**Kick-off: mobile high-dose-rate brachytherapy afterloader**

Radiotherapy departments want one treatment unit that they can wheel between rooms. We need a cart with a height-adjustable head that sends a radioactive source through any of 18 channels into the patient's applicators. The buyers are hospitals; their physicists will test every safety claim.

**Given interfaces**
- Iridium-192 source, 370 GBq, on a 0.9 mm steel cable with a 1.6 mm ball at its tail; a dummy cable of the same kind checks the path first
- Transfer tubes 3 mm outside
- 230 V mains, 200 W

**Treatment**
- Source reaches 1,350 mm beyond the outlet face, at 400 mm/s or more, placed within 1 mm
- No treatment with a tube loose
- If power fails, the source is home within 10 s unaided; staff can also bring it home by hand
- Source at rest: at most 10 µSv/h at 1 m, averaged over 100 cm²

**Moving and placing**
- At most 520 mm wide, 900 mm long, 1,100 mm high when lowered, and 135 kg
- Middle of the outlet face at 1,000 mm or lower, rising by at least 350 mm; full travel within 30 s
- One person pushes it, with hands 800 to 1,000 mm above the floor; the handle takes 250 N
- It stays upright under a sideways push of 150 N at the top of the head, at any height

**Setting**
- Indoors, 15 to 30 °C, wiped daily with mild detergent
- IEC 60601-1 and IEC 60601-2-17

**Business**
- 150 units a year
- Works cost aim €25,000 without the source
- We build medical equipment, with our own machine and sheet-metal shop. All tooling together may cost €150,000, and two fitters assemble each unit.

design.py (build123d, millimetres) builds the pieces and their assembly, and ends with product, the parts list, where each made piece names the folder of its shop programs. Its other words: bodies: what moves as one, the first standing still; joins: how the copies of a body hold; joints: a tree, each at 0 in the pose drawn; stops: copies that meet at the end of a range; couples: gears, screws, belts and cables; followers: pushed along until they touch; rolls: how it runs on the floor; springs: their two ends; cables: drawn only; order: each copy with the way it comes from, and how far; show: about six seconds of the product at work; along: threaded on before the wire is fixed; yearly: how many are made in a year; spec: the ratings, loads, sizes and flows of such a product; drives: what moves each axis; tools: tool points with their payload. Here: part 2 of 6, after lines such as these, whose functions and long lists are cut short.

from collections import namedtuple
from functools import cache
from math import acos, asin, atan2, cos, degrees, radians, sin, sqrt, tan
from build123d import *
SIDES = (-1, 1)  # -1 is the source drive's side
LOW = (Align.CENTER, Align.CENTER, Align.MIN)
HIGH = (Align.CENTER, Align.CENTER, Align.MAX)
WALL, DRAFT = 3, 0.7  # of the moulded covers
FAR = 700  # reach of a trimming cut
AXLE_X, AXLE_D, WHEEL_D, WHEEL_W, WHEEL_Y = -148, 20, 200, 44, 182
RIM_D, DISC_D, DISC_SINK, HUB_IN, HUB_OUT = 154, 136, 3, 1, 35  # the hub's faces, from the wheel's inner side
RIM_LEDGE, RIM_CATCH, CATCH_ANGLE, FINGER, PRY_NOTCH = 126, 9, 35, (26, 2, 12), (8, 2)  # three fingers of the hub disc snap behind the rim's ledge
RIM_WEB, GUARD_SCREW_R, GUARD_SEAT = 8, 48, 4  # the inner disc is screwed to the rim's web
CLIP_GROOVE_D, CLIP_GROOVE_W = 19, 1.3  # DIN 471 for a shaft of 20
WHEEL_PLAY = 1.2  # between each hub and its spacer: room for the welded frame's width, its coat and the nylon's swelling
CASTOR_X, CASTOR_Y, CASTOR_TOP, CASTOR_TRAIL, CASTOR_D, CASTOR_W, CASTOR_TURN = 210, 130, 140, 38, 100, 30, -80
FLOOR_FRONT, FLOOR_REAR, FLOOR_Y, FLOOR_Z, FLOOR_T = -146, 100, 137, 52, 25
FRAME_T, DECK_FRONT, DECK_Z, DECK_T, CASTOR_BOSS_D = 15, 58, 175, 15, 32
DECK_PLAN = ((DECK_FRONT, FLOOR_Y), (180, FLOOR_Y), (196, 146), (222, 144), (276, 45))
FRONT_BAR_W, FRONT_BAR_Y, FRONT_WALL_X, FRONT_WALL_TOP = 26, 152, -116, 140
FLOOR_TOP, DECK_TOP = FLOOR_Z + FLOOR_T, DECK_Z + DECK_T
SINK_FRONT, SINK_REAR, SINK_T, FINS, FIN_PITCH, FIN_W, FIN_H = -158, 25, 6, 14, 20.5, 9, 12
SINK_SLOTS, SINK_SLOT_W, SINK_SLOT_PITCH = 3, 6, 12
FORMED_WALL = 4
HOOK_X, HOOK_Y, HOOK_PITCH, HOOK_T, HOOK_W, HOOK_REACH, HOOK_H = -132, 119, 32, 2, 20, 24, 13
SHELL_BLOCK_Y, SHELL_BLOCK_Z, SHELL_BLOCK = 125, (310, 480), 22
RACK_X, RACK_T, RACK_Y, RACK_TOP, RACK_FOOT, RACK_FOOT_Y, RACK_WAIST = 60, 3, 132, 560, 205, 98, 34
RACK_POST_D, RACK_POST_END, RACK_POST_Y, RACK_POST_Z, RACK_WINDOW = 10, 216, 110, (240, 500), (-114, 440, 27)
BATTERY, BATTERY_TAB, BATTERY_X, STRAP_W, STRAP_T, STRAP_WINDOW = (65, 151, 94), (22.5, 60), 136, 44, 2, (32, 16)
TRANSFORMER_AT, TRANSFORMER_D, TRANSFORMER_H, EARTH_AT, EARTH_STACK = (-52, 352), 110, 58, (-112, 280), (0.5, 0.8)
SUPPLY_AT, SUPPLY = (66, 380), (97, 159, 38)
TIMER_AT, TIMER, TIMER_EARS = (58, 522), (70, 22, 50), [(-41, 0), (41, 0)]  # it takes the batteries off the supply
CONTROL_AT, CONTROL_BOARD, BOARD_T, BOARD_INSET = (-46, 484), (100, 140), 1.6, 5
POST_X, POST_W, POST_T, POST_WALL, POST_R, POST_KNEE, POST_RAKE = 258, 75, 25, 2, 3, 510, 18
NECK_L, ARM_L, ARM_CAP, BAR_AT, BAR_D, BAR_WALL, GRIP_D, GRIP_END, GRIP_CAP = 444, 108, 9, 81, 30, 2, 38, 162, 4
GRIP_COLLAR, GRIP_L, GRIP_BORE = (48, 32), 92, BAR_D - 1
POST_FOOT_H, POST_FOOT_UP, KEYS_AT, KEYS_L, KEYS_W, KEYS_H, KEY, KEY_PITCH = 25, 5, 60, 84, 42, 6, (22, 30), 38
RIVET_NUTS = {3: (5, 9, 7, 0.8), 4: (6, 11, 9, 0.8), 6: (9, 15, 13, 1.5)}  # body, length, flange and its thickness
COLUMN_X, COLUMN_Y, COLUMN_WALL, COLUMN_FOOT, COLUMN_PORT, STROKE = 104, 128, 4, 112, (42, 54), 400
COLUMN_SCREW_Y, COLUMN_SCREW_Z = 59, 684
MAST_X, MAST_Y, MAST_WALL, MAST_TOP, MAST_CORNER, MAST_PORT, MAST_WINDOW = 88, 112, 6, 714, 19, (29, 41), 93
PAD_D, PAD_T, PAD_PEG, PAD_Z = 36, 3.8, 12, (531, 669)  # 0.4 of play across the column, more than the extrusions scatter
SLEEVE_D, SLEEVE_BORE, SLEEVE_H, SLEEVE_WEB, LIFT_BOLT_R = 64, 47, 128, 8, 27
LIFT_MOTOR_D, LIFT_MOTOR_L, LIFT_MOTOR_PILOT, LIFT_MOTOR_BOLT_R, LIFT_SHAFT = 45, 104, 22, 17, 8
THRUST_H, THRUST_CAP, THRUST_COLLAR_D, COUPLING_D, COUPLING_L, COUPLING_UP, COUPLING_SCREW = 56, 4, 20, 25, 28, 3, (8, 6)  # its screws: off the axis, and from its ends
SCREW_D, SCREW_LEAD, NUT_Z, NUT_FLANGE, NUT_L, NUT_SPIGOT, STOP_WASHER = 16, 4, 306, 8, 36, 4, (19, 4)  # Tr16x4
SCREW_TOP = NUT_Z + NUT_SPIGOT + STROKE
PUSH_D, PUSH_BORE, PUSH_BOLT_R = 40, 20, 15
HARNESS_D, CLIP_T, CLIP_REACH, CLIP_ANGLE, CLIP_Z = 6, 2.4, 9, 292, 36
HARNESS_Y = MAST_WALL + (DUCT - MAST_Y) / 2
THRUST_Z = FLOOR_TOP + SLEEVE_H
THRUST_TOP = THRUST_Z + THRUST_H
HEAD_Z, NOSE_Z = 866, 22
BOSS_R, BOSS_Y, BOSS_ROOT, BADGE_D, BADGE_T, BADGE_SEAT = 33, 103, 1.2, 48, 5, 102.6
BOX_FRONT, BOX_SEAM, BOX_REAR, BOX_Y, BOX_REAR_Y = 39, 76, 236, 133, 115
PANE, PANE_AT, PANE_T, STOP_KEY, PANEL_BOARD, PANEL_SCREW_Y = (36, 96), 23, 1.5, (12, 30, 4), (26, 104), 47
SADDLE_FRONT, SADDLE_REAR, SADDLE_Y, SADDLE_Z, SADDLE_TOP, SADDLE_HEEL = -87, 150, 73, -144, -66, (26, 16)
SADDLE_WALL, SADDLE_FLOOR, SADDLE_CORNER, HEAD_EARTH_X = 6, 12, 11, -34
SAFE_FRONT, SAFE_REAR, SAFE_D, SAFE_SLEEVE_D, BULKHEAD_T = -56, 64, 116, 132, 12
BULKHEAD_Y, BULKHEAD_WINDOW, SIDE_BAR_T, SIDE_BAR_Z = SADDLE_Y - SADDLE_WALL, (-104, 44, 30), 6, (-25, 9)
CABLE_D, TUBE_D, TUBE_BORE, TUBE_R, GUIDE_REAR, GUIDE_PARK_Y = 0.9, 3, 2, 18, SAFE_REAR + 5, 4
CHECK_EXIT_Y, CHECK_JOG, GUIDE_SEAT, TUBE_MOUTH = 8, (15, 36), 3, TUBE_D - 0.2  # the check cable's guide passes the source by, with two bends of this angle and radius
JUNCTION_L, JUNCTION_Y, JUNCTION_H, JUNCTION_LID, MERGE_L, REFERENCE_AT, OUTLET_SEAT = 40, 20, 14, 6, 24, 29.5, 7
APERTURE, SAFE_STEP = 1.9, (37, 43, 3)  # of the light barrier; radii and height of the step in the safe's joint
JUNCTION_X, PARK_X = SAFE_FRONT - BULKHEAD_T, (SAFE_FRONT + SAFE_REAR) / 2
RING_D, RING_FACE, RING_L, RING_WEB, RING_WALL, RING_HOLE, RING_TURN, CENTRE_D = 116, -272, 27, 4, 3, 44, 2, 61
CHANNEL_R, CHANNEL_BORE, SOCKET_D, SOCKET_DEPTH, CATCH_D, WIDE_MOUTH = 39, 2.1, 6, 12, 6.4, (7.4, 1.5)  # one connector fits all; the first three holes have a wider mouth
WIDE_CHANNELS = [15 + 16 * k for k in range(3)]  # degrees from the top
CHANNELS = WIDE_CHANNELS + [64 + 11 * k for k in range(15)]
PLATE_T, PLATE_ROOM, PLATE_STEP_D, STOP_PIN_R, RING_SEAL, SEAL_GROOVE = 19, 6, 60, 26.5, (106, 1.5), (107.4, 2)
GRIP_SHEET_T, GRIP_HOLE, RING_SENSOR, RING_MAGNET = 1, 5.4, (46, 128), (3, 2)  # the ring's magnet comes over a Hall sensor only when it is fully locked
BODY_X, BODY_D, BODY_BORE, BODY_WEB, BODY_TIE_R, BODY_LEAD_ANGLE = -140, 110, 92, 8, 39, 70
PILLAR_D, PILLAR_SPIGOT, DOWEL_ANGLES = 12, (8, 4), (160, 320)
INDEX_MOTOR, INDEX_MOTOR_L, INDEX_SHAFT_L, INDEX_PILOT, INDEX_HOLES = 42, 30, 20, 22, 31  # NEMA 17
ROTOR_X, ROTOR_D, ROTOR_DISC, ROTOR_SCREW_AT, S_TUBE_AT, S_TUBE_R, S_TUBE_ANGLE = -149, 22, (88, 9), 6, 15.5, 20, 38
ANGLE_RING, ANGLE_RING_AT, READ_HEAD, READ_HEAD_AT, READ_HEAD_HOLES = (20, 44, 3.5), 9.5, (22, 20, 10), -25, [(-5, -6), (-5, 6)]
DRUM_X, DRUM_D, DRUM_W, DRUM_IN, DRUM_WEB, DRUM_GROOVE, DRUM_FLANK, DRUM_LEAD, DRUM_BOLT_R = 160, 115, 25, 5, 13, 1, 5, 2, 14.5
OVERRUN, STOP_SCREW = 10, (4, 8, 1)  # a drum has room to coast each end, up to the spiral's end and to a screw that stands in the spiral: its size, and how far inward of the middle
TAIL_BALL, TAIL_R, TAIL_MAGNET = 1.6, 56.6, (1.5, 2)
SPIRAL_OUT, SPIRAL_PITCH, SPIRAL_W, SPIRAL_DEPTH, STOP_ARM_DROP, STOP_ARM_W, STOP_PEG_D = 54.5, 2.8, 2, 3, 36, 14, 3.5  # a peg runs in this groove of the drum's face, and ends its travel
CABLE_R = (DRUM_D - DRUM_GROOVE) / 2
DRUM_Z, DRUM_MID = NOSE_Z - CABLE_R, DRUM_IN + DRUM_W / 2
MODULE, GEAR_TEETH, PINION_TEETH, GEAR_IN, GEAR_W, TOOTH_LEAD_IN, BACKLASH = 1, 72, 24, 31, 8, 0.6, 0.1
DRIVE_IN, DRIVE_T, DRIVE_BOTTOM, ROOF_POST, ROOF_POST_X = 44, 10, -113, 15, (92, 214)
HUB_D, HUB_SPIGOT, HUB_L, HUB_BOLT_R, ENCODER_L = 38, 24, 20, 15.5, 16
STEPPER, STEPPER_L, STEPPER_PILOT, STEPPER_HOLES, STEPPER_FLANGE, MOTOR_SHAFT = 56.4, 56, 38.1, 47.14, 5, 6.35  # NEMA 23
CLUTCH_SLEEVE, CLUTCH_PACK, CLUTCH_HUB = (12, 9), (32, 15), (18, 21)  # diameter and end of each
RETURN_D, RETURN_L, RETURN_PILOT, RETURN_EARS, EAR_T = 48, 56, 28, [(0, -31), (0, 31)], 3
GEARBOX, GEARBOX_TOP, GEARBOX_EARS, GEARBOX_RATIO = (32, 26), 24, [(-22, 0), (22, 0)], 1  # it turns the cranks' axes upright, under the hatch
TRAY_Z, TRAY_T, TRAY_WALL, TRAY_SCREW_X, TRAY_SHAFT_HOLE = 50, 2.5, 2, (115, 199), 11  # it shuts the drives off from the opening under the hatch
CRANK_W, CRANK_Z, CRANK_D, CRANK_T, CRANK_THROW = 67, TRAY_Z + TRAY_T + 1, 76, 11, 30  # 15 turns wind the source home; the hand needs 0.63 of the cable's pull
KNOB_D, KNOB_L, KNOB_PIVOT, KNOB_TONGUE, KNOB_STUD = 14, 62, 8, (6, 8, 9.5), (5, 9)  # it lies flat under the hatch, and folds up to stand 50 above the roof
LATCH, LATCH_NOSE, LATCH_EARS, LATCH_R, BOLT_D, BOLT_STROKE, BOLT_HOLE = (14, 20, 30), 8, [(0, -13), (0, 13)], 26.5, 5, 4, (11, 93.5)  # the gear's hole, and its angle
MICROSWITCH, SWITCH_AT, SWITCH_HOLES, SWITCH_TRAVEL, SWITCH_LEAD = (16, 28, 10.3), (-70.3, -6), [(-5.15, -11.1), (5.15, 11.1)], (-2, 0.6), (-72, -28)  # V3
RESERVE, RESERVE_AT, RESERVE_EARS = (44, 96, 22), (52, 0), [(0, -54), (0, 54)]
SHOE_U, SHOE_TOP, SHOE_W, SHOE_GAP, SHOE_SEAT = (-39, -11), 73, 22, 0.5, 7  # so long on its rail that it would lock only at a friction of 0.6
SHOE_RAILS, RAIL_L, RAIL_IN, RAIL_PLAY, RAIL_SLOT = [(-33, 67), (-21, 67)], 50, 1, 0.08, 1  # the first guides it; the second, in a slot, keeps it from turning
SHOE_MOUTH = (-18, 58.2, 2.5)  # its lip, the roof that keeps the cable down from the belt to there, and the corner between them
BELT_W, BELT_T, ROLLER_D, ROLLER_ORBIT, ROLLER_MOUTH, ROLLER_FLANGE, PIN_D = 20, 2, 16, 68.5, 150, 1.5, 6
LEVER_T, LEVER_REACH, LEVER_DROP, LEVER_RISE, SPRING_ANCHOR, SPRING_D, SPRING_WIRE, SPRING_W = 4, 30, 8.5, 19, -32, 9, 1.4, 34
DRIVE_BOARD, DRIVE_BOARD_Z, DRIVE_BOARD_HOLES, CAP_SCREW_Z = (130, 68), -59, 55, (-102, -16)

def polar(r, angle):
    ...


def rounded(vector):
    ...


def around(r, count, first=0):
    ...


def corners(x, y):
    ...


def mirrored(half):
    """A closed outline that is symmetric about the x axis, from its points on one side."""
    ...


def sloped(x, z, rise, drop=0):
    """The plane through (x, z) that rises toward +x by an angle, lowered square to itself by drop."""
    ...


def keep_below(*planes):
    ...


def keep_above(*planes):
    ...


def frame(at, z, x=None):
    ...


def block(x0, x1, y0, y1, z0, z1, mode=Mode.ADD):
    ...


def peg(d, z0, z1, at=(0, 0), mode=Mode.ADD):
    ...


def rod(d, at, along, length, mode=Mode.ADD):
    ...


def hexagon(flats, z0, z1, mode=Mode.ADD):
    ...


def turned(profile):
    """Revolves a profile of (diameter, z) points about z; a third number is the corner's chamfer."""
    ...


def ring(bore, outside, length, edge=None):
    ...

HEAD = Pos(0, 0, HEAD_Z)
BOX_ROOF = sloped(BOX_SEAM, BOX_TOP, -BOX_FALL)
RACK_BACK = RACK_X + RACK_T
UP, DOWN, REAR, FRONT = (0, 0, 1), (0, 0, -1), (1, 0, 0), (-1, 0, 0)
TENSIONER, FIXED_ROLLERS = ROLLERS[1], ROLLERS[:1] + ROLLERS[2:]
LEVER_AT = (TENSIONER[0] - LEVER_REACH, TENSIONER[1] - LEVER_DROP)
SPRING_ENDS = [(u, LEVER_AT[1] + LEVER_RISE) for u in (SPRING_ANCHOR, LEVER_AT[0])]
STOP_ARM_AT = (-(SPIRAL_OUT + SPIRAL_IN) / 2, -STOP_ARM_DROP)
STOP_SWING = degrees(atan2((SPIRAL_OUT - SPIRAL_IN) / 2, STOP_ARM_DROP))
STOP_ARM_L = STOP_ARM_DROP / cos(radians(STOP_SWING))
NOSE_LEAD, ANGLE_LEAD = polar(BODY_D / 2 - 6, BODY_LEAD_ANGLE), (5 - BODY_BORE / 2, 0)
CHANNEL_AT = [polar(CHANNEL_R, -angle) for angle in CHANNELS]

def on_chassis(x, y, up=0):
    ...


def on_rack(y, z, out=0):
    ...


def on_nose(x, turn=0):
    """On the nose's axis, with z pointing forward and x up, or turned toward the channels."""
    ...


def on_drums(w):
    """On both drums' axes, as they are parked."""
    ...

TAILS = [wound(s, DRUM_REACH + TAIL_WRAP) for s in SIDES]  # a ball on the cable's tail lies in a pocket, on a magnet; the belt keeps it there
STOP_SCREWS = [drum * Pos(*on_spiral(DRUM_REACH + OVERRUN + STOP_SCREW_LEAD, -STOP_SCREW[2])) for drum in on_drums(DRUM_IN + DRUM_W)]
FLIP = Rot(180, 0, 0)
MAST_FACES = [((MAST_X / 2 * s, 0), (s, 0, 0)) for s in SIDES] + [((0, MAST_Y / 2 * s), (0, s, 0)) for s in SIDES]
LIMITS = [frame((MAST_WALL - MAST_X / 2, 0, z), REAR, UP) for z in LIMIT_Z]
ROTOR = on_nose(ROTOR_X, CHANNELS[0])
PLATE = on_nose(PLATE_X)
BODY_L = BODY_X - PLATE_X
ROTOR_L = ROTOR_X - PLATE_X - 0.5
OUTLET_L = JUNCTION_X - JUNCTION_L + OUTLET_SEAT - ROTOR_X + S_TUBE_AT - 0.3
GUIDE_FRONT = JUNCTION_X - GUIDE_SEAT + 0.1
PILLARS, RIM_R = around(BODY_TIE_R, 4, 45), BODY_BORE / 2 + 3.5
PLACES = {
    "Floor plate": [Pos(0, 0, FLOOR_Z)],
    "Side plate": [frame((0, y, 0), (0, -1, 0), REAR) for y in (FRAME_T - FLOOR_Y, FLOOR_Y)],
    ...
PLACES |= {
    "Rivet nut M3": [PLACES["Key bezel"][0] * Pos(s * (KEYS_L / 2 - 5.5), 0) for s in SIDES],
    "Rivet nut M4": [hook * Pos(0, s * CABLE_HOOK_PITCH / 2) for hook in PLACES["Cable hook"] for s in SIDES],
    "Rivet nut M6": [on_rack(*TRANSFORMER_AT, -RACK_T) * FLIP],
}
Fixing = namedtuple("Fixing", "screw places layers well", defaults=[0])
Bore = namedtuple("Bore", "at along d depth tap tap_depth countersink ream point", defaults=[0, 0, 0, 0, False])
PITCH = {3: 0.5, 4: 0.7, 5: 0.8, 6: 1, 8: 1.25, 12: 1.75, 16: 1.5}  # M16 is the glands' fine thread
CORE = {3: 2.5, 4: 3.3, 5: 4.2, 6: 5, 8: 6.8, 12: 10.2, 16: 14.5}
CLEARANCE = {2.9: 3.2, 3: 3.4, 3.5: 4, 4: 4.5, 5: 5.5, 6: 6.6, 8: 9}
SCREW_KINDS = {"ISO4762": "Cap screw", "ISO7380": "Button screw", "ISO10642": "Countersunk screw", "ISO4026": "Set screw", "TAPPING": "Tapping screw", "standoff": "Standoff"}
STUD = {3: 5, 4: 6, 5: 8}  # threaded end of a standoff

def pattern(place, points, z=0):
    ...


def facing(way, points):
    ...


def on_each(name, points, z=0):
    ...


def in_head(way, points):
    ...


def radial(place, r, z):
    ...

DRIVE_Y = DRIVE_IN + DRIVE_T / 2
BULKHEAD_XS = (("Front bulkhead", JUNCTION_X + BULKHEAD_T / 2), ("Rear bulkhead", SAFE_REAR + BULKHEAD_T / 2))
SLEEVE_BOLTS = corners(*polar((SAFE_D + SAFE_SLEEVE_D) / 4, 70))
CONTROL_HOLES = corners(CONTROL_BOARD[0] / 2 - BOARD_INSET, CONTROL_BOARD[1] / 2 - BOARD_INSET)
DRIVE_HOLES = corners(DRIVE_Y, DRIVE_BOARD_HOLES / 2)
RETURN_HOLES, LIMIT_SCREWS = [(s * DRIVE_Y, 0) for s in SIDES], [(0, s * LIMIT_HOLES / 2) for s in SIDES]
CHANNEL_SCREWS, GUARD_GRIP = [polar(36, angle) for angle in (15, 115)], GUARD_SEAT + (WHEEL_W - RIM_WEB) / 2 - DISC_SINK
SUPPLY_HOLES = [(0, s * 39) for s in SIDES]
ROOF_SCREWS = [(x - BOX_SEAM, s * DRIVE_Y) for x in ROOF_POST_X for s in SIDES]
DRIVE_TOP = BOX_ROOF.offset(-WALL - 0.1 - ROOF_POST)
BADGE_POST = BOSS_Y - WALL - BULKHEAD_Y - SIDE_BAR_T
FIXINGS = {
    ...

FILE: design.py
    "transformer": Fixing("ISO4762 M6x55", [on_rack(*TRANSFORMER_AT, TRANSFORMER_H - 3)], [(None, 0)]),
    "supply": Fixing("ISO7380 M4x8", [p * FLIP for p in pattern(on_rack(*SUPPLY_AT), SUPPLY_HOLES, -RACK_T)], [("Rack", RACK_T), (None, 0)]),
    "battery relay": Fixing("ISO7380 M3x6", on_each("Battery relay", TIMER_EARS, EAR_T), [(None, EAR_T), ("Rack", RACK_T)]),
    "control posts": Fixing("standoff M3x10", pattern(on_rack(*CONTROL_AT), CONTROL_HOLES), [("Rack", RACK_T)]),
    "control board": Fixing("ISO7380 M3x6", pattern(PLACES["Control board"][0], CONTROL_HOLES, BOARD_T), [("Control board", BOARD_T), (None, 0)]),
    "rack posts": Fixing("ISO4762 M4x12", [p * Pos(0, 0, -RACK_T) * FLIP for p in PLACES["Rack post"]], [("Rack", RACK_T), ("Rack post", FAR)]),
    "housing": Fixing("ISO4762 M4x12", [p * Pos(0, 0, RACK_POST_END - RACK_BACK + 4) for p in PLACES["Rack post"]], [("Rear housing", 4), ("Rack post", FAR)], 20),
    "shell": Fixing("TAPPING 3.5x13", [on_rack(s * SHELL_BLOCK_Y, z) for z in SHELL_BLOCK_Z for s in SIDES], [("Rack", RACK_T), ("Shell block", FAR)]),
    "earth": Fixing("ISO7380 M4x8", [on_rack(*EARTH_AT, sum(EARTH_STACK))], [(None, sum(EARTH_STACK)), ("Rack", RACK_T), (None, 0)]),
    "stop washer": Fixing("ISO10642 M5x16", [Pos(0, 0, SCREW_TOP + STOP_WASHER[1])], [("Stop washer", STOP_WASHER[1]), (None, 0)]),
    "limit sensors": Fixing("ISO7380 M3x12", [p * FLIP for sensor in LIMITS for p in pattern(sensor, LIMIT_SCREWS, -MAST_WALL)], [(None, MAST_WALL), (None, 0)]),
    "column front": Fixing("ISO7380 M3x5", facing(FRONT, [(-COLUMN_X / 2, s * COLUMN_SCREW_Y, COLUMN_SCREW_Z) for s in SIDES]), [("Moving column", FAR)]),
    "post": Fixing("ISO4762 M8x40", facing(DOWN, [(POST_X, s * 22, DECK_Z) for s in SIDES]), [("Deck", DECK_T), (None, POST_FOOT_UP), ("Post foot", POST_FOOT_H)]),
    "cable hooks": Fixing("ISO7380 M4x16", [p * Pos(0, 0, 4) for p in PLACES["Rivet nut M4"]], [("Cable hook", 4), (None, 0)]),
    "bezel": Fixing("ISO7380 M3x12", [p * Pos(0, 0, 3) for p in PLACES["Rivet nut M3"]], [("Key bezel", 3), (None, 0)], 5),
    "harness clip": Fixing("ISO7380 M4x8", [PLACES["Harness clip"][0] * Pos(0, 0, CLIP_T)], [(None, CLIP_T), ("Thrust housing", FAR)]),
    "head earth": Fixing("ISO7380 M4x8", [PLACES["Toothed washer"][1] * Pos(0, 0, sum(EARTH_STACK))], [(None, sum(EARTH_STACK)), ("Saddle", FAR)]),
    "lift motor": Fixing("ISO10642 M4x16", pattern(Pos(0, 0, THRUST_Z), around(LIFT_MOTOR_BOLT_R, 4, 45)), [("Motor sleeve", SLEEVE_WEB), (None, 0)]),
    "thrust": Fixing("ISO4762 M4x70", pattern(Pos(0, 0, THRUST_TOP + THRUST_CAP), around(LIFT_BOLT_R + 0.5, 4)), [("Thrust cap", THRUST_CAP), ("Thrust housing", THRUST_H), ("Motor sleeve", FAR)]),
    "nut": Fixing("ISO4762 M4x20", facing(DOWN, [(*p, NUT_Z - NUT_FLANGE) for p in around(PUSH_BOLT_R, 4, 45)]), [(None, NUT_FLANGE), ("Push tube", FAR)]),
    "push tube": Fixing("ISO4762 M5x25", in_head(UP, [(*p, SADDLE_Z + SADDLE_FLOOR) for p in around(PUSH_BOLT_R, 4, 45)]), [("Saddle", SADDLE_FLOOR), ("Push tube", FAR)]),
    "column": Fixing("ISO4762 M8x30", in_head(UP, [(*p, SADDLE_Z + SADDLE_FLOOR) for p in corners(*COLUMN_PORT)]), [("Saddle", SADDLE_FLOOR), ("Moving column", FAR)]),
    **{f"{name} foot": Fixing("ISO4762 M5x16", [HEAD * frame((x, s * SADDLE_Y, SADDLE_TOP - 12), (0, s, 0)) for s in SIDES], [("Saddle", SADDLE_WALL), (name, FAR)]) for name, x in BULKHEAD_XS},
    **{f"{name} bars": Fixing("ISO4762 M5x16", [HEAD * frame((x, s * (BULKHEAD_Y + SIDE_BAR_T), SIDE_BAR_Z[0] + 8), (0, s, 0)) for s in SIDES], [("Side bar", SIDE_BAR_T), (name, FAR)]) for name, x in BULKHEAD_XS},

    "safe front": Fixing("ISO4762 M4x20", pattern(on_nose(JUNCTION_X), SLEEVE_BOLTS), [("Front bulkhead", BULKHEAD_T), ("Safe sleeve", FAR)]),
    "safe rear": Fixing("ISO4762 M4x20", pattern(on_nose(SAFE_REAR + BULKHEAD_T) * FLIP, SLEEVE_BOLTS), [("Rear bulkhead", BULKHEAD_T), ("Safe sleeve", FAR)]),
    "junction": Fixing("ISO10642 M4x20", in_head(REAR, [(SAFE_FRONT, s * 13, NOSE_Z - 8) for s in SIDES]), [("Front bulkhead", BULKHEAD_T), ("Junction", FAR)]),
    "junction lid": Fixing("ISO4762 M3x12", pattern(PLACES["Junction lid"][0], [(-9, -6), (-26, -12), (-26, 12)], JUNCTION_LID), [("Junction lid", JUNCTION_LID), ("Junction", FAR)]),
    "pillars": Fixing("ISO10642 M5x20", [p * FLIP for p in pattern(on_nose(SAFE_FRONT), PILLARS)], [(None, BULKHEAD_T - PILLAR_SPIGOT[1]), ("Indexer pillar", FAR)]),
    "indexer": Fixing("ISO10642 M5x16", pattern(on_nose(BODY_X - BODY_WEB), PILLARS), [(None, BODY_WEB - PILLAR_SPIGOT[1]), ("Indexer pillar", FAR)]),
    "read head": Fixing("ISO4762 M3x16", on_each("Read head", READ_HEAD_HOLES, READ_HEAD[2]), [(None, READ_HEAD[2]), ("Indexer body", BODY_WEB)]),
    "indexer motor": Fixing("ISO4762 M3x12", pattern(on_nose(BODY_X - BODY_WEB), corners(INDEX_HOLES / 2, INDEX_HOLES / 2)), [("Indexer body", BODY_WEB), (None, 0)]),
    "rotor": Fixing("ISO4026 M4x6", [radial(ROTOR, 3.5 + 6, ROTOR_SCREW_AT)], [("Indexer rotor", 6.5)], 0.5),
    "channel plate": Fixing("ISO10642 M3x25", pattern(PLATE, around(RIM_R, 4, 25), PLATE_T), [("Channel plate", PLATE_T), ("Indexer body", FAR)]),
    "channel board": Fixing("ISO7380 M3x8", on_each("Channel board", CHANNEL_SCREWS, BOARD_T), [("Channel board", BOARD_T), ("Grip sheet", GRIP_SHEET_T), ("Channel plate", FAR)]),
    "centre cap": Fixing("ISO10642 M4x16", [PLACES["Centre cap"][0] * Pos(0, 0, 6)], [("Centre cap", 6), ("Channel plate", FAR)]),
    "drive plates": Fixing("ISO4762 M5x25", in_head(FRONT, [(SAFE_REAR, s * DRIVE_Y, z) for s in SIDES for z in (-103, -40)]), [("Rear bulkhead", BULKHEAD_T), ("Drive plate", FAR)]),
    "hubs": Fixing("ISO4762 M3x45", on_each("Encoder", around(HUB_BOLT_R, 3), ENCODER_L), [(None, ENCODER_L), ("Drum hub", HUB_L), ("Drive plate", DRIVE_T)]),
    "drums": Fixing("ISO4762 M4x25", [q * FLIP for p in on_drums(GEAR_IN - DRUM_WEB) for q in pattern(p, around(DRUM_BOLT_R, 3))], [("Drum", DRUM_WEB), ("Drum gear", GEAR_W), ("Drum shaft", 4.5)]),
    "stop screws": Fixing(f"ISO4026 M{STOP_SCREW[0]}x{STOP_SCREW[1]}", STOP_SCREWS, [("Drum", DRUM_W + DRUM_WEB - GEAR_IN + DRUM_IN)]),
    "tray": Fixing("ISO7380 M3x8", in_head(UP, [(x, s * DRIVE_Y, TRAY_Z + TRAY_T) for x in TRAY_SCREW_X for s in SIDES]), [("Crank tray", TRAY_T), ("Drive plate", FAR)]),
    "steppers": Fixing("ISO4762 M4x12", on_each("Stepper", corners(STEPPER_HOLES / 2, STEPPER_HOLES / 2), STEPPER_FLANGE), [(None, STEPPER_FLANGE), ("Drive plate", DRIVE_T)]),
    **{name.lower(): Fixing("ISO4762 M3x12", on_each(name, ears, EAR_T), [(None, EAR_T), ("Drive plate", DRIVE_T)])
       for name, ears in (("Return motor", RETURN_EARS), ("Crank gearbox", GEARBOX_EARS), ("Park latch", LATCH_EARS))},
    "park switch": Fixing("ISO4762 M3x16", [p * FLIP for p in on_each("Park switch", SWITCH_HOLES, -MICROSWITCH[2])], [(None, MICROSWITCH[2]), ("Drive plate", DRIVE_T)]),
    "reserve pack": Fixing("ISO4762 M4x12", on_each("Reserve pack", RESERVE_EARS, EAR_T), [(None, 0)]),
    "code wheels": Fixing("ISO4026 M3x3", [radial(p, 8, 5) for p in PLACES["Code wheel"]], [(None, 3)]),
    "pinions": Fixing("ISO4026 M4x6", [radial(p, MOTOR_SHAFT / 2 - 0.5 + 6, GEAR_W + 4) for p in PLACES["Pinion"]], [("Pinion", 6)], 0.3),
    "clutches": Fixing("ISO4026 M4x6", [radial(p, MOTOR_SHAFT / 2 - 0.5 + 6, CLUTCH_HUB[1] - 3) for p in PLACES["Clutch pinion"]], [(None, 6)]),
    "drive posts": Fixing("standoff M3x6", on_each("Drive board", DRIVE_HOLES, -6) + on_each("Return board", RETURN_HOLES, -6), [("Drive plate", FAR)]),
    "drive board": Fixing("ISO7380 M3x6", pattern(PLACES["Drive board"][0], DRIVE_HOLES, BOARD_T), [("Drive board", BOARD_T), (None, 0)]),
    "return board": Fixing("ISO7380 M3x6", on_each("Return board", RETURN_HOLES, BOARD_T), [("Return board", BOARD_T), (None, 0)]),
    "badge posts": Fixing(f"standoff M4x{BADGE_POST}", [HEAD * frame((0, s * (BULKHEAD_Y + SIDE_BAR_T), 0), (0, s, 0)) for s in SIDES], [("Side bar", SIDE_BAR_T)]),
    "badges": Fixing("ISO7380 M4x16", [p * Pos(0, 0, BADGE_T) for p in PLACES["Badge"]], [("Badge", BADGE_T), ("Front cover", WALL), (None, 0)]),
    "roof posts": Fixing(f"standoff M4x{ROOF_POST}", pattern(HEAD * DRIVE_TOP.location, ROOF_SCREWS), [("Drive plate", FAR)]),
    "roof": Fixing("ISO7380 M4x10", pattern(HEAD * BOX_ROOF.location, ROOF_SCREWS), [("Box cover", WALL + 0.1), (None, 0)]),
    "cap": Fixing("ISO4762 M4x12", in_head(REAR, [(BOX_REAR + 4, s * DRIVE_Y, z) for s in SIDES for z in CAP_SCREW_Z]), [("Rear cap", 4), ("Drive plate", FAR)], 50),
    "panel board": Fixing("TAPPING 2.9x9.5", [p * FLIP for p in pattern(PLACES["Panel board"][0], [(0, s * PANEL_SCREW_Y) for s in SIDES])], [("Panel board", BOARD_T), (None, 0)]),
}


def screw_sizes(screw):
    kind, size = screw.split()
    d, length = (float(v) for v in size.lstrip("M").split("x"))
    return kind, d, length


def screw_name(screw):
    kind, size = screw.split()
    return f"{SCREW_KINDS[kind]} {size}"


DRIVEN = {}  # the copies of each fixing
for key, fixing in FIXINGS.items():
    earlier = PLACES.setdefault(screw_name(fixing.screw), [])
    DRIVEN[key] = [f"{screw_name(fixing.screw)}-{len(earlier) + k + 1}" for k in range(len(fixing.places))]
    earlier += fixing.places


def tapped(at, along, d, reach, wall=FAR):
    """A tapped hole for a thread that enters by reach; it goes through a wall that is not much thicker."""
    thread = round(reach + 1.5 * PITCH[d] + 0.5, 1)
    depth = round(thread + 3 * PITCH[d], 1)
    return Bore(at, along, CORE[d], wall, d, wall) if depth + d / 2 > wall else Bore(at, along, CORE[d], depth, d, thread, point=True)


def plain(at, along, d, depth):
    return Bore(at, along, d, depth)


def blind(at, along, d, depth):
    return Bore(at, along, d, depth, point=True)


def reamed(at, along, d, depth):
    return Bore(at, along, round(20 * (d - (0.2 if d < 10 else 0.3))) / 20, depth, ream=d)


def blind_seat(at, along, d, depth):
    return reamed(at, along, d, depth)._replace(point=True)


def mouth(at, along):
    """A tube's end is countersunk, to lead in the capsule one way and the tail ball the other."""
    return Bore(at, along, TUBE_BORE, 1, countersink=TUBE_MOUTH)


def pillar_seats(wall, up=0):
    """They locate the pillars' spigots, and take their screws' heads."""
    return [reamed((x, y + up, wall), DOWN, PILLAR_SPIGOT[0], wall)._replace(countersink=11.3) for x, y in PILLARS]


def screw_holes(piece):
    """The holes that the fixings need in a piece, in its own coordinates."""
    found, copies = [], PLACES[piece]
    for fixing in FIXINGS.values():
        kind, d, length = screw_sizes(fixing.screw)
        length, grip = STUD[d] if kind == "standoff" else length, 0
        for k, (name, thickness) in enumerate(fixing.layers):
            for place in fixing.places * (name == piece):
                entry = place * Pos(0, 0, -grip + fixing.well * (kind == "ISO4026"))
                near = min(range(len(copies)), key=lambda n: (copies[n].position - entry.position).length)
                local = Plane(copies[0].inverse() * entry)
                if near:
                    continue
                at, along = (tuple(round(v, 3) + 0 for v in vector) for vector in (local.origin, -local.z_dir))
                if k < len(fixing.layers) - 1:
                    found.append(Bore(at, along, CLEARANCE[d], thickness, countersink=round(2.24 * d + 0.1, 1) * (kind == "ISO10642" and not k)))
                    if fixing.well and not k:
                        found.append(Bore(at, tuple(-v for v in along), 2 * d + 0.5, fixing.well))
                elif kind == "TAPPING":
                    found.append(Bore(at, along, round(0.78 * d, 1), length - grip + 1))
                else:
                    found.append(tapped(at, along, d, length - grip + fixing.well * (kind == "ISO4026"), thickness))
            grip += thickness
    return found


def seats(piece, places, d, depth):
    """Plain holes in a piece for what stands at these places."""
    planes = [Plane(PLACES[piece][0].inverse() * place) for place in places]
    return [plain(*(tuple(round(v, 3) + 0 for v in vector) for vector in (plane.origin, -plane.z_dir)), d, depth) for plane in planes]


OTHER_HOLES = {
    "Rack": seats("Rack", PLACES["Rivet nut M6"], RIVET_NUTS[6][0], RACK_T),
    "Neck": seats("Neck", PLACES["Rivet nut M4"][:2], RIVET_NUTS[4][0], POST_WALL),
    "Post": seats("Post", PLACES["Rivet nut M4"][2:], RIVET_NUTS[4][0], POST_WALL),
    "Cable hook": seats("Cable hook", [p * FLIP for p in PLACES["Rivet nut M4"][:2]], RIVET_NUTS[4][2] + 0.4, RIVET_NUTS[4][3]),
    "Key bezel": seats("Key bezel", [p * FLIP for p in PLACES["Rivet nut M3"]], RIVET_NUTS[3][2] + 0.4, RIVET_NUTS[3][3]),
    "Side plate": [reamed((AXLE_X, WHEEL_D / 2, FRAME_T), DOWN, AXLE_D, FRAME_T)],
    "Castor boss": [tapped((0, 0, 0), UP, 12, 25, DECK_Z - CASTOR_TOP)],
    "Deck": [plain((POST_X, 0, DECK_T), DOWN, 12, DECK_T), plain((226, 0, DECK_T), DOWN, 14, DECK_T)],
    "Post foot": [plain((0, 0, 0), UP, 10, POST_FOOT_H)],
    "Arm": [plain((KEYS_AT, 0, POST_T / 2), DOWN, 8, POST_WALL)] + seats("Arm", PLACES["Rivet nut M3"], RIVET_NUTS[3][0], POST_WALL),
    "Fixed column": [reamed((*at, z - FLOOR_TOP), tuple(-v for v in way), PAD_PEG, MAST_WALL) for z in PAD_Z for at, way in MAST_FACES]
    + [plain((0, -MAST_Y / 2, MAST_WINDOW - FLOOR_TOP), (0, 1, 0), 25, MAST_WALL)],
    "Motor sleeve": [plain((0, -SLEEVE_D / 2, 10), (0, 1, 0), 10, 10)],
    "Thrust housing": [plain(tuple((Rot(0, 0, 45) * Pos(SLEEVE_D / 2, COUPLING_SCREW[0], COUPLING_UP + z)).position), (*polar(-1, 45), 0), 8, 16)  # for the key of each of the coupling's screws
                       for z in (COUPLING_SCREW[1], COUPLING_L - COUPLING_SCREW[1])],
    "Saddle": [tapped((0, HARNESS_Y, SADDLE_FLOOR), DOWN, 16, 8, SADDLE_FLOOR)],
    "Front bulkhead": [plain((y, NOSE_Z, 0), UP, 6.5, BULKHEAD_T) for y in (-1.4, CHECK_EXIT_Y + 0.7)]  # the guides' last bends lie in these
    + [tapped((0, NOSE_Z + 42, 0), UP, 8, 10, BULKHEAD_T)] + pillar_seats(BULKHEAD_T, NOSE_Z),
    "Rear bulkhead": [Bore((s * DRUM_MID, NOSE_Z, 0), UP, TUBE_D + 0.1, BULKHEAD_T, countersink=4.5) for s in SIDES],
    "Junction": [blind((-REFERENCE_AT, 0, -JUNCTION_H), UP, 3.1, 10), plain((-REFERENCE_AT, 0, -JUNCTION_H + 10), UP, APERTURE, JUNCTION_H - 10)],
    "Junction lid": [blind((-REFERENCE_AT, 0, JUNCTION_LID), DOWN, 3.1, 4.4), plain((-REFERENCE_AT, 0, JUNCTION_LID), DOWN, APERTURE, JUNCTION_LID)],
    "Guide tube": [mouth((GUIDE_FRONT, 0, 0), REAR)],
    "Check tube": [mouth((GUIDE_FRONT, CHECK_EXIT_Y, 0), REAR)],
    "Outlet tube": [mouth((0, 0, 0), UP), mouth((0, 0, OUTLET_L), DOWN)],
    "Indexer body": pillar_seats(BODY_WEB) + [blind_seat((*polar(RIM_R, angle), BODY_L), DOWN, 3, 7) for angle in DOWEL_ANGLES] + [
        plain((*ANGLE_LEAD, 0), UP, 6, BODY_WEB),
        plain((*polar(BODY_D / 2, -CHANNELS[0]), BODY_X - ROTOR_X + ROTOR_SCREW_AT), (*polar(-1, -CHANNELS[0]), 0), 6, 10),  # for the key of the rotor's set screw
    ],
    "Indexer rotor": [blind_seat((0, 0, INDEX_SHAFT_L - BODY_X + ROTOR_X + 0.2), UP, TUBE_D + 0.05, 5)._replace(countersink=4.2)],  # centres the outlet tube
    "Indexer tube": [mouth((0, 0, S_TUBE_AT), UP), mouth((CHANNEL_R, 0, ROTOR_L), DOWN)],
    "Channel plate": [hole for at in CHANNEL_AT for hole in (Bore((*at, PLATE_T), DOWN, SOCKET_D, SOCKET_DEPTH, countersink=SOCKET_D + 0.8), Bore((*at, 0), UP, CHANNEL_BORE, PLATE_T, countersink=3.2))]
    + [plain((*NOSE_LEAD, PLATE_T), DOWN, 5, PLATE_T), blind_seat((0, STOP_PIN_R, PLATE_T + PLATE_ROOM), DOWN, 3, 8)] + [blind_seat((*polar(RIM_R, angle), 0), UP, 3.02, 6) for angle in DOWEL_ANGLES],
    "Grip sheet": [plain((*at, 0), UP, GRIP_HOLE, GRIP_SHEET_T) for at in CHANNEL_AT] + [plain((*NOSE_LEAD, 0), UP, 5, GRIP_SHEET_T)],
    "Lock ring": [Bore((*at, z), way, CATCH_D, RING_WEB / 2, countersink=CATCH_D + 0.6) for at in CHANNEL_AT for z, way in ((RING_L, DOWN), (RING_L - RING_WEB, UP))]
    + [plain((*at, RING_L), DOWN, *WIDE_MOUTH) for at in CHANNEL_AT[:len(WIDE_CHANNELS)]]
    + [blind((*polar(RING_SENSOR[0], RING_SENSOR[1] + RING_TURN), RING_L - RING_WEB), UP, RING_MAGNET[0] + 0.05, RING_MAGNET[1])],
    "Drive plate": [reamed((*at, DRIVE_T), DOWN, d, DRIVE_T) for at, d in (((0, 0), HUB_SPIGOT), ((-LATCH_R, 0), LATCH_NOSE + 0.05), (SPRING_ENDS[0], 3), *((at, PIN_D) for at in FIXED_ROLLERS + SHOE_RAILS))]
    + [tapped((*at, DRIVE_T), DOWN, 5, 8, DRIVE_T) for at in (LEVER_AT, STOP_ARM_AT)] + [tapped((RESERVE_AT[0], v, DRIVE_T), DOWN, 4, 9, DRIVE_T) for _, v in RESERVE_EARS]
    + [plain((*SWITCH_LEAD, DRIVE_T), DOWN, 5, DRIVE_T)]
    + [plain((*rounded((PLACES["Drive plate"][0].inverse() * STOP_SCREWS[0]).position)[:2], DRIVE_T), DOWN, 5, DRIVE_T)]  # for the key of the stop screw, with the source parked
    # While the drum goes in, a setting pin through one of these holds the stop arm, so that its peg finds the right turn of the spiral.
    + [plain(tuple(Vector(*STOP_ARM_AT, DRIVE_T) + polar(STOP_ARM_L / 2, 90 - s * STOP_SWING)), DOWN, 3, DRIVE_T) for s in SIDES],
    "Drum": [blind((*polar(DRUM_D / 2, angle), z), (*polar(-1, angle), 0), d, DRUM_D / 2 - TAIL_R + depth)
             for angle, z in TAILS for d, depth in ((TAIL_BALL + 0.1, TAIL_BALL / 2), (TAIL_MAGNET[0] + 0.05, TAIL_BALL / 2 + TAIL_MAGNET[1]))],
    "Drum gear": [plain((*polar(LATCH_R, BOLT_HOLE[1]), GEAR_W), DOWN, BOLT_HOLE[0], GEAR_W)],
    "Shoe": [reamed((*SHOE_RAILS[0], SHOE_W), DOWN, PIN_D + RAIL_PLAY, SHOE_W)]
    + [blind((SHOE_U[0], CABLE_R, SHOE_W / 2), REAR, TUBE_D + 0.1, SHOE_SEAT), plain((SHOE_U[0], CABLE_R, SHOE_W / 2), REAR, TUBE_BORE, SHOE_MOUTH[0] + SHOE_MOUTH[2] - SHOE_U[0])],
    "Stop arm": [reamed((x, 0, LEVER_T), DOWN, d, LEVER_T) for x, d in ((0, PIN_D + 0.05), (STOP_ARM_L, STOP_PEG_D))] + [plain((STOP_ARM_L / 2, 0, LEVER_T), DOWN, 3, LEVER_T)],
    "Tension lever": [reamed((*at, LEVER_T), DOWN, d, LEVER_T) for at, d in (((0, 0), PIN_D + 0.05), ((LEVER_REACH, LEVER_DROP), PIN_D), ((0, LEVER_RISE), 3))],
    "Source crank": [tapped((-CRANK_THROW, 0, CRANK_T), DOWN, *KNOB_STUD, CRANK_T)],
    "Crank tray": [plain((DRUM_X, s * CRANK_W, 0), UP, TRAY_SHAFT_HOLE, TRAY_T) for s in SIDES],
}


def holes(piece):
    return screw_holes(piece) + OTHER_HOLES.get(piece, [])


def drill(piece):
    """Cuts all the holes of a piece: threads plain at their major diameter, blind ones with the drill's point."""
    tools = []
    for hole in holes(piece):
        d = hole.ream or hole.d
        over = 0 if hole.point else 0.01
        profile = [(0, -0.5 if hole.countersink else -0.01)]
        if hole.countersink:
            profile += [(hole.countersink / 2 + 0.5, -0.5), (d / 2, (hole.countersink - d) / 2)]
        elif hole.tap:
            profile += [(hole.tap / 2, -0.01), (hole.tap / 2, hole.tap_depth + over)] + [(d / 2, hole.tap_depth)] * hole.point
        else:
            profile += [(d / 2, -0.01)]
        profile += [(d / 2, hole.depth + over)] * (hole.point or not hole.tap) + [(0, hole.depth + over + hole.point * 0.3 * d)]
        section = Face(Wire.make_polygon([(r, 0, z) for r, z in profile]))
        tools.append(frame(hole.at, hole.along) * Solid.revolve(section, 360, Axis.Z))
    for tool in tools:
        add(tool, mode=Mode.SUBTRACT, clean=False)


# ================================================================ Base frame and running gear
def make_floor_plate():
    with BuildPart() as plate:
        with BuildSketch():
            with Locations(((FLOOR_FRONT + FLOOR_REAR) / 2, 0)):
                RectangleRounded(FLOOR_REAR - FLOOR_FRONT, 2 * FLOOR_Y, 2)
        extrude(amount=FLOOR_T)
        drill("Floor plate")
    return plate.part


def make_side_plate():
    """Carries the axle ahead and the deck behind; its top edge follows the chassis cover."""
    under_bar = [on_chassis(x, 0, -FORMED_WALL - FRAME_T).position for x in (HOOK_X - FRONT_BAR_W / 2, 0)]
    nose = AXLE_X - 22
    with BuildPart() as plate:
        with BuildSketch():
            Polygon((FLOOR_FRONT, FLOOR_TOP), (FLOOR_REAR, FLOOR_TOP), (FLOOR_REAR, CASTOR_TOP), (180, 164), (180, DECK_Z), (20, DECK_Z),
                    *[(p.X, p.Z) for p in reversed(under_bar)], (nose, 116), (nose, 86), align=None)
        extrude(amount=FRAME_T)
        drill("Side plate")
    return plate.part


def make_rear_wall():
    with BuildPart() as wall:
        block(FRAME_T - FLOOR_Y, FLOOR_Y - FRAME_T, 0, DECK_Z - FLOOR_TOP, 0, FRAME_T)
    return wall.part


def make_front_wall():
    with BuildPart() as wall:
        block(FRAME_T - FLOOR_Y, FLOOR_Y - FRAME_T, 0, FRONT_WALL_TOP - FLOOR_TOP, 0, FRAME_T)
    return wall.part


def make_deck():
    with BuildPart() as deck:
        with BuildSketch() as plan:
            Polygon(*mirrored(DECK_PLAN), align=None)
            fillet(plan.vertices(), 5)
        extrude(amount=DECK_T)
        drill("Deck")
    return deck.part


def make_front_bar():
    with BuildPart() as bar:
        Box(FRONT_BAR_W, 2 * FRONT_BAR_Y, FRAME_T, align=LOW)
        drill("Front bar")
    return bar.part


def make_castor_boss():
    with BuildPart() as boss:
        peg(CASTOR_BOSS_D, 0, DECK_Z - CASTOR_TOP)
        drill("Castor boss")
    return boss.part


def sink_outline():
    """(y, z) round the finned section."""
    edges = [(k - (FINS - 1) / 2) * FIN_PITCH + s * FIN_W / 2 for k in range(FINS) for s in SIDES]
    steps = [(y, z) for k, y in enumerate(edges) for z in ((-SINK_T, -SINK_T - FIN_H), (-SINK_T - FIN_H, -SINK_T))[k % 2]]
    return [(edges[0], 0), *steps[1:-1], (edges[-1], 0)]


SINK_SLOT_X = [SINK_REAR + SINK_SLOT_W / 2 - SINK_SLOT_PITCH * (k + 1) for k in range(SINK_SLOTS)]


def make_heat_sink():
    with BuildPart() as sink:
        with BuildSketch(Plane.YZ.offset(SINK_FRONT)):
            Polygon(*sink_outline(), align=None)
        extrude(amount=SINK_REAR - SINK_FRONT)
        with Locations(*[(x, 0, -SINK_T) for x in SINK_SLOT_X]):
            Box(SINK_SLOT_W, FAR, FIN_H, align=HIGH, mode=Mode.SUBTRACT)
        drill("Heat sink")
    return sink.part


AXLE_GROOVE = WHEEL_Y + HUB_OUT + 0.1
AXLE_END = AXLE_GROOVE + CLIP_GROOVE_W + 2.6
AXLE_HALF = [(AXLE_D, AXLE_GROOVE), (CLIP_GROOVE_D, AXLE_GROOVE), (CLIP_GROOVE_D, AXLE_GROOVE + CLIP_GROOVE_W), (AXLE_D, AXLE_GROOVE + CLIP_GROOVE_W), (AXLE_D, AXLE_END, 0.8), (0, AXLE_END)]
AXLE_PROFILE = [(d, -z, *edge) for d, z, *edge in reversed(AXLE_HALF)] + AXLE_HALF


def make_axle():
    """Bright bar, 20 h9."""
    with BuildPart() as axle:
        turned(AXLE_PROFILE)
    return axle.part


AXLE_SPACER = (AXLE_D + 1, 25, WHEEL_Y + HUB_IN - FLOOR_Y - WHEEL_PLAY)


def make_axle_spacer():
    with BuildPart() as spacer:
        turned(ring(*AXLE_SPACER))
    return spacer.part

def make_tyre():
    with BuildPart() as tyre:
        with BuildSketch(Plane.XZ) as section:
            Polygon((RIM_D / 2, 0), (WHEEL_D / 2 - 3, 2), (WHEEL_D / 2, 14), (WHEEL_D / 2, WHEEL_W - 14), (WHEEL_D / 2 - 3, WHEEL_W - 2), (RIM_D / 2, WHEEL_W), align=None)
            fillet([v for v in section.vertices() if abs(v.X - WHEEL_D / 2 + 3) < 0.1], 6)
        revolve(axis=Axis.Z)
    return tyre.part


def make_rim():
    seat, ledge, hub, web = DISC_D + 0.6, RIM_LEDGE, 48, [(WHEEL_W + s * RIM_WEB) / 2 for s in SIDES]
    inner = [(hub, web[0]), (ledge + 2, web[0]), (ledge + 2, DISC_SINK + RIM_CATCH), (ledge, DISC_SINK + RIM_CATCH), (ledge, DISC_SINK), (seat, DISC_SINK), (seat, -0.5), (RIM_D, -0.5, 1.5)]
    with BuildPart() as rim:
        turned([(AXLE_D + 0.05, HUB_IN), (hub, HUB_IN), *inner, *[(d, WHEEL_W - z, *edge) for d, z, *edge in reversed(inner)], (hub, HUB_OUT), (AXLE_D + 0.05, HUB_OUT)])
        drill("Rim")
    return rim.part


def dome():
    r = DISC_D / 2
    with BuildSketch(Plane.XZ) as section:
        with BuildLine():
            RadiusArc((r, 3.5), (0, 7), -660)
            Polyline((0, 7), (0, 4), (r - 6, 1), (r - 6, 0), (r, 0), (r, 3.5))
        make_face()
    revolve(section.sketch, Axis.Z)


def make_hub_disc():
    """A blade in its notch prises it off, for the circlip."""
    r, (width, t, length), (notch_w, notch), d, barb = DISC_D / 2, FINGER, PRY_NOTCH, RIM_LEDGE - 0.4, 0.65
    catch = 0.25 - RIM_CATCH
    with BuildPart() as fingers:
        turned([(d - 2 * t, 2), (d, 2), (d, catch), (d + 2 * barb, catch - barb / tan(radians(CATCH_ANGLE))), (d - 0.8, -length), (d - 2 * t, -length)])
        with BuildSketch(Plane.XY.offset(2)), PolarLocations(d / 2, 3):
            Rectangle(12, width)
        extrude(amount=-FAR, mode=Mode.INTERSECT)
    with BuildPart() as disc:
        dome()
        add(fingers.part)
        block(-r, notch - r, -notch_w / 2, notch_w / 2, 0, FAR, Mode.SUBTRACT)
        block(-r, 4 * notch - r, -notch_w / 2, notch_w / 2, 0, 1.5, Mode.SUBTRACT)
    return disc.part


def make_inner_disc():
    with BuildPart() as disc:
        dome()
        peg(50, 0, 10, mode=Mode.SUBTRACT)
        for at in around(GUARD_SCREW_R, 3, 90):
            peg(10, GUARD_SEAT - GUARD_GRIP, GUARD_SEAT, at)
        drill("Inner disc")
    return disc.part


def make_circlip():
    with BuildPart() as clip:
        turned(ring(CLIP_GROOVE_D, 25, 1.2))
        block(0, 20, -1.5, 1.5, 0, 2, Mode.SUBTRACT)
    return clip.part


def make_castor_stem():
    with BuildPart() as stem:
        turned([(0, -30), (20, -30), (20, -10), (46, -10), (46, 0, 2), (12, 0), (12, 25, 1), (0, 25)])
    return stem.part


def make_castor_fork():
    axle, half = (CASTOR_TRAIL, CASTOR_D / 2 - CASTOR_TOP), CASTOR_W / 2 + 1
    with BuildPart() as fork:
        with BuildSketch(Plane.XZ) as leg:
            Polygon((-20, -20), (-20, -58), (axle[0] - 2, axle[1] - 13), (axle[0] + 14, axle[1] - 3), (22, -50), (52, -36), (52, -20), align=None)
            fillet(leg.vertices().filter_by(lambda v: v.Y < -45), 9)
        extrude(amount=half + 7, both=True)
        fillet(fork.faces().filter_by(Axis.Y).edges(), 3)
        block(-14, 80, -half, half, -FAR, -38, Mode.SUBTRACT)
        peg(52, -38, -10.2)
        peg(20.1, -30.2, 0, mode=Mode.SUBTRACT)
        rod(8, (axle[0], -half, axle[1]), (0, 1, 0), 2 * half)
        with BuildSketch(Plane.XZ) as pedal:
            Polygon((30, -34), (78, -37), (100, -42), (102, -32), (82, -17), (30, -13), align=None)
            fillet(pedal.vertices().filter_by(lambda v: v.X > 80), 4)
            with Locations(*[(x, -16 - (x - 56) ** 2 / 260) for x in (58, 68, 78)]):
                Circle(2)
        extrude(amount=19, both=True)
    return fork.part


def make_castor_wheel():
    half = CASTOR_W / 2
    side = [(8.1, half + 0.7), (24, half + 0.7), (28, half - 4), (72, half - 4), (76, half), (CASTOR_D - 8, half), (CASTOR_D, half - 7)]
    with BuildPart() as wheel:
        turned([(d, -z) for d, z in side] + side[::-1])
    return wheel.part


HOOK_PLAN = ((7, HOOK_PITCH / 2 + 7), (-7, HOOK_PITCH / 2 + 7), (-13, HOOK_W / 2))


def hook_plan(tip):
    with BuildSketch() as plan:
        Polygon(*mirrored([(tip, HOOK_W / 2), *reversed(HOOK_PLAN)]), align=None)
        fillet(plan.vertices().filter_by(lambda v: v.X > -10), 5)
    return plan.sketch


def make_hook():
    """Keeper for a transport strap."""
    with BuildPart() as hook:
        extrude(hook_plan(2 * HOOK_T - HOOK_REACH), HOOK_T, dir=UP)
        add(bent_strip([(2 * HOOK_T - HOOK_REACH + 1, HOOK_T / 2), (HOOK_T / 2 - HOOK_REACH, HOOK_T / 2), (HOOK_T / 2 - HOOK_REACH, HOOK_H)], HOOK_T, HOOK_W))
        drill("Hook")
    return hook.part


def bent_strip(middle, t, width, plane=Plane.XZ):
    """Sheet along a middle line, bent at an inside radius of its thickness."""
    with BuildPart() as strip:
        with BuildSketch(plane):
            with BuildLine() as line:
                FilletPolyline(*middle, radius=1.5 * t)
            trace(line_width=t)
        extrude(amount=width / 2, both=True)
    return strip.part


# ================================================================ Rack and electrics of the pedestal
def make_rack():
    height = RACK_TOP - DECK_TOP
    with BuildPart() as rack:
        add(bent_strip([(RACK_FOOT - RACK_X, RACK_T / 2), (RACK_T / 2, RACK_T / 2), (RACK_T / 2, RACK_WAIST)], RACK_T, 2 * RACK_FOOT_Y))
        block(0, RACK_T, -RACK_Y, RACK_Y, RACK_WAIST, height)
        rod(RACK_WINDOW[2], (0, RACK_WINDOW[0], RACK_WINDOW[1] - DECK_TOP), REAR, RACK_T, Mode.SUBTRACT)
        drill("Rack")
    return rack.part


def make_rack_post():
    with BuildPart() as post:
        peg(RACK_POST_D, 0, RACK_POST_END - RACK_BACK)
        drill("Rack post")
    return post.part


STRAP_LEG, STRAP_TOP = BATTERY[1] / 2 + 0.2 + STRAP_T / 2, BATTERY[2] + STRAP_T / 2
STRAP_CLAW, STRAP_DROP = BATTERY[0] + 0.2 + STRAP_T / 2, 20


def make_battery_strap():
    half = [(RACK_FOOT_Y, STRAP_T / 2), (STRAP_LEG, STRAP_T / 2), (STRAP_LEG, STRAP_TOP)]
    with BuildPart() as strap:
        add(bent_strip(half + [(-y, z) for y, z in reversed(half)], STRAP_T, STRAP_W, Plane.YZ))
        claw = [(STRAP_CLAW, STRAP_TOP - STRAP_DROP), (STRAP_CLAW, STRAP_TOP)]
        add(bent_strip(claw + [(-x, z) for x, z in reversed(claw)], STRAP_T, STRAP_W))
        with Locations((0, BATTERY_TAB[1], STRAP_TOP)):
            Box(*STRAP_WINDOW, 2 * STRAP_T, mode=Mode.SUBTRACT)
        drill("Battery strap")
    return strap.part


def make_battery():
    with BuildPart() as battery:
        Box(*BATTERY, align=LOW)
        fillet(battery.edges().filter_by(lambda e: e.center().Z > 0), 3)
        with Locations(*[(s * BATTERY_TAB[0], BATTERY_TAB[1], BATTERY[2]) for s in SIDES]):  # Faston tabs
            Box(6.3, 0.8, 6, align=LOW)
    return battery.part


def make_fuse_link():
    """Pushed on the two inner tabs, it puts the batteries in series."""
    with BuildPart() as link:
        block(-15, 15, -6, 6, 0.5, 18)
        with Locations(*[(s * (BATTERY[0] / 2 - BATTERY_TAB[0]), 0) for s in SIDES]):
            Box(6.3, 0.74, 6.5, align=LOW, mode=Mode.SUBTRACT)
    return link.part


def make_transformer():
    with BuildPart() as toroid:
        turned([(22, 0), (TRANSFORMER_D, 0, 8), (TRANSFORMER_D, TRANSFORMER_H, 8), (30, TRANSFORMER_H), (24, TRANSFORMER_H - 3), (6.6, TRANSFORMER_H - 3), (6.6, TRANSFORMER_H - 5), (22, TRANSFORMER_H - 5)])
    return toroid.part


def make_power_supply():
    with BuildPart() as supply:
        Box(*SUPPLY, align=LOW)
        block(-40, 40, SUPPLY[1] / 2 - 14, SUPPLY[1], 20, SUPPLY[2], Mode.SUBTRACT)  # over the terminals
        for at in SUPPLY_HOLES:
            peg(4, 0, 7, at, Mode.SUBTRACT)
    return supply.part


def make_battery_relay():
    with BuildPart() as relay:
        Box(*TIMER, align=LOW)
        eared_flange(TIMER_EARS)
    return relay.part


def bare_board(size, name):
    with BuildPart() as board:
        with BuildSketch():
            Rectangle(*size)
        extrude(amount=BOARD_T)
        drill(name)
    return board.part


def make_control_board():
    return bare_board(CONTROL_BOARD, "Control board")


def make_mains_gland():
    with BuildPart() as gland:
        turned([(8.5, -8), (16, -8), (16, 3.5), (15.2, 3.5), (15.2, 5.5), (21.2, 5.5), (21.2, 19), (20.1, 20.1), (15.2, 25), (8.5, 25)])
        hexagon(19, 0, 3.5)
        peg(8.5, -8, 25, mode=Mode.SUBTRACT)
    return gland.part


def make_mains_switch():
    with BuildPart() as switch:
        block(-14, 14, -11, 11, -24, 0)
        block(-16, 16, -12.5, 12.5, 0, 2)
        with BuildSketch(Plane.XZ):
            Polygon((-11, 2), (11, 2), (11, 7), (0, 4), (-11, 3.5), align=None)
        extrude(amount=9, both=True)
        with BuildSketch(Plane.XZ):  # barbs, behind the panel
            Polygon((-14.7, -WALL - 0.1), (-14, -12), (14, -12), (14.7, -WALL - 0.1), align=None)
        extrude(amount=4, both=True)
    return switch.part


def panel_nut(d, flats, height):
    with BuildPart() as nut:
        hexagon(flats, 0, height)
        peg(d, 0, height, mode=Mode.SUBTRACT)
    return nut.part


def make_gland_nut():
    return panel_nut(16, 22, 4.5)


def make_socket_nut():
    return panel_nut(22, 27, 4)


def make_bonding_pin():
    """For the room's equipotential lead; the earth wire goes on its tab."""
    with BuildPart() as pin:
        turned([(0, -10), (6, -10, 0.6), (6, 8), (5, 9), (6, 10), (6, 19, 1), (0, 19)])
        hexagon(10, 0, 4)
        block(-2.4, 2.4, -0.4, 0.4, -17, -10)
    return pin.part


def make_bonding_nut():
    with BuildPart() as nut:
        hexagon(10, 0, 6)
        peg(14.2, 0, 1.1)
        peg(6, 0, 6, mode=Mode.SUBTRACT)
    return nut.part


def make_mains_plug():
    with BuildPart() as plug:
        turned([(0, 19), (36, 19, 1), (36, 38), (24, 56), (12, 62), (11, 80), (8, 80), (8, 60), (0, 60)])
        for s in SIDES:
            peg(4.8, 0, 19, (s * 9.5, 0))
    return plug.part


def make_control_socket():
    with BuildPart() as socket:
        turned([(0, -18), (18, -18), (18, -8), (22, -8), (22, 0), (30, 0), (30, 3), (22, 3), (22, 14), (0, 14)])
    return socket.part


def make_control_plug():
    with BuildPart() as plug:
        turned([(22, 4), (28, 4, 1), (28, 22, 1), (23, 22), (23, 42), (15, 52), (15, 62, 1), (9, 62), (9, 40), (0, 40), (0, 14), (22, 14)])
    return plug.part


# ================================================================ Handle
def box_tube(z0, z1):
    """The post's section along z."""
    with BuildSketch(Plane.XY.offset(z0)) as section:
        RectangleRounded(POST_T, POST_W, POST_R)
        RectangleRounded(POST_T - 2 * POST_WALL, POST_W - 2 * POST_WALL, POST_R - POST_WALL, mode=Mode.SUBTRACT)
    return extrude(section.sketch, z1 - z0, mode=Mode.PRIVATE)


def make_post():
    with BuildPart() as post:
        add(box_tube(0, POST_KNEE))
        keep_below(sloped(0, POST_KNEE - DECK_TOP, -POST_RAKE / 2))
        drill("Post")
    return post.part


POST_FOOT = (POST_T - 2 * POST_WALL - 0.2, POST_W - 2 * POST_WALL - 0.2)


def make_post_foot():
    with BuildPart() as foot:
        with BuildSketch():
            RectangleRounded(*POST_FOOT, POST_R - POST_WALL)
        extrude(amount=POST_FOOT_H)
        drill("Post foot")
    return foot.part


def make_neck():
    with BuildPart() as neck:
        add(box_tube(-POST_T, NECK_L + POST_T))
        keep_above(sloped(0, 0, POST_RAKE / 2))
        keep_below(sloped(0, NECK_L, -45))
        drill("Neck")
    return neck.part


def make_arm():
    with BuildPart() as arm:
        add(box_tube(-POST_T, ARM_L), rotation=(0, 90, 0))
        keep_above(sloped(0, 0, -45))
        rod(BAR_D, (BAR_AT, -POST_W, -POST_T / 2), (0, 1, 0), 2 * POST_W, Mode.SUBTRACT)
        drill("Arm")
    return arm.part


def make_arm_cap():
    with BuildPart() as cap:
        block(0, ARM_CAP, -POST_W / 2, POST_W / 2, -POST_T / 2, POST_T / 2)
        fillet(cap.edges().filter_by(Axis.Y).group_by(Axis.X)[-1], 7)
        fillet(cap.faces().filter_by(Axis.Y).edges().filter_by(lambda e: e.center().X > 0.1), POST_R)
        with BuildSketch(Plane.YZ):
            RectangleRounded(POST_W - 2 * POST_WALL - 0.3, POST_T - 2 * POST_WALL - 0.3, 1.5)
            RectangleRounded(POST_W - 10, POST_T - 10, 1, mode=Mode.SUBTRACT)
        extrude(amount=-8)
    return cap.part


def make_crossbar():
    with BuildPart() as bar:
        Cylinder(BAR_D / 2, 2 * GRIP_END)
        Cylinder(BAR_D / 2 - BAR_WALL, 2 * GRIP_END, mode=Mode.SUBTRACT)
    return bar.part


GRIP_COLLAR_PROFILE = [(BAR_D - 0.08, 0, 0.5), (GRIP_COLLAR[0], 0, 1), (GRIP_COLLAR[0], 5), (GRIP_D, GRIP_COLLAR[1]), (BAR_D - 0.08, GRIP_COLLAR[1])]


def make_grip_collar():
    return turned_piece(GRIP_COLLAR_PROFILE)


def make_grip():
    with BuildPart() as grip:
        turned(ring(GRIP_BORE, GRIP_D, GRIP_L))
    return grip.part


GRIP_CAP_PROFILE = [(0, -12), (BAR_D - 2 * BAR_WALL - 0.2, -12, 1), (BAR_D - 2 * BAR_WALL - 0.2, 0), (GRIP_D, 0), (GRIP_D, GRIP_CAP, 1.5), (0, GRIP_CAP)]


def make_grip_cap():
    with BuildPart() as cap:
        turned(GRIP_CAP_PROFILE)
    return cap.part
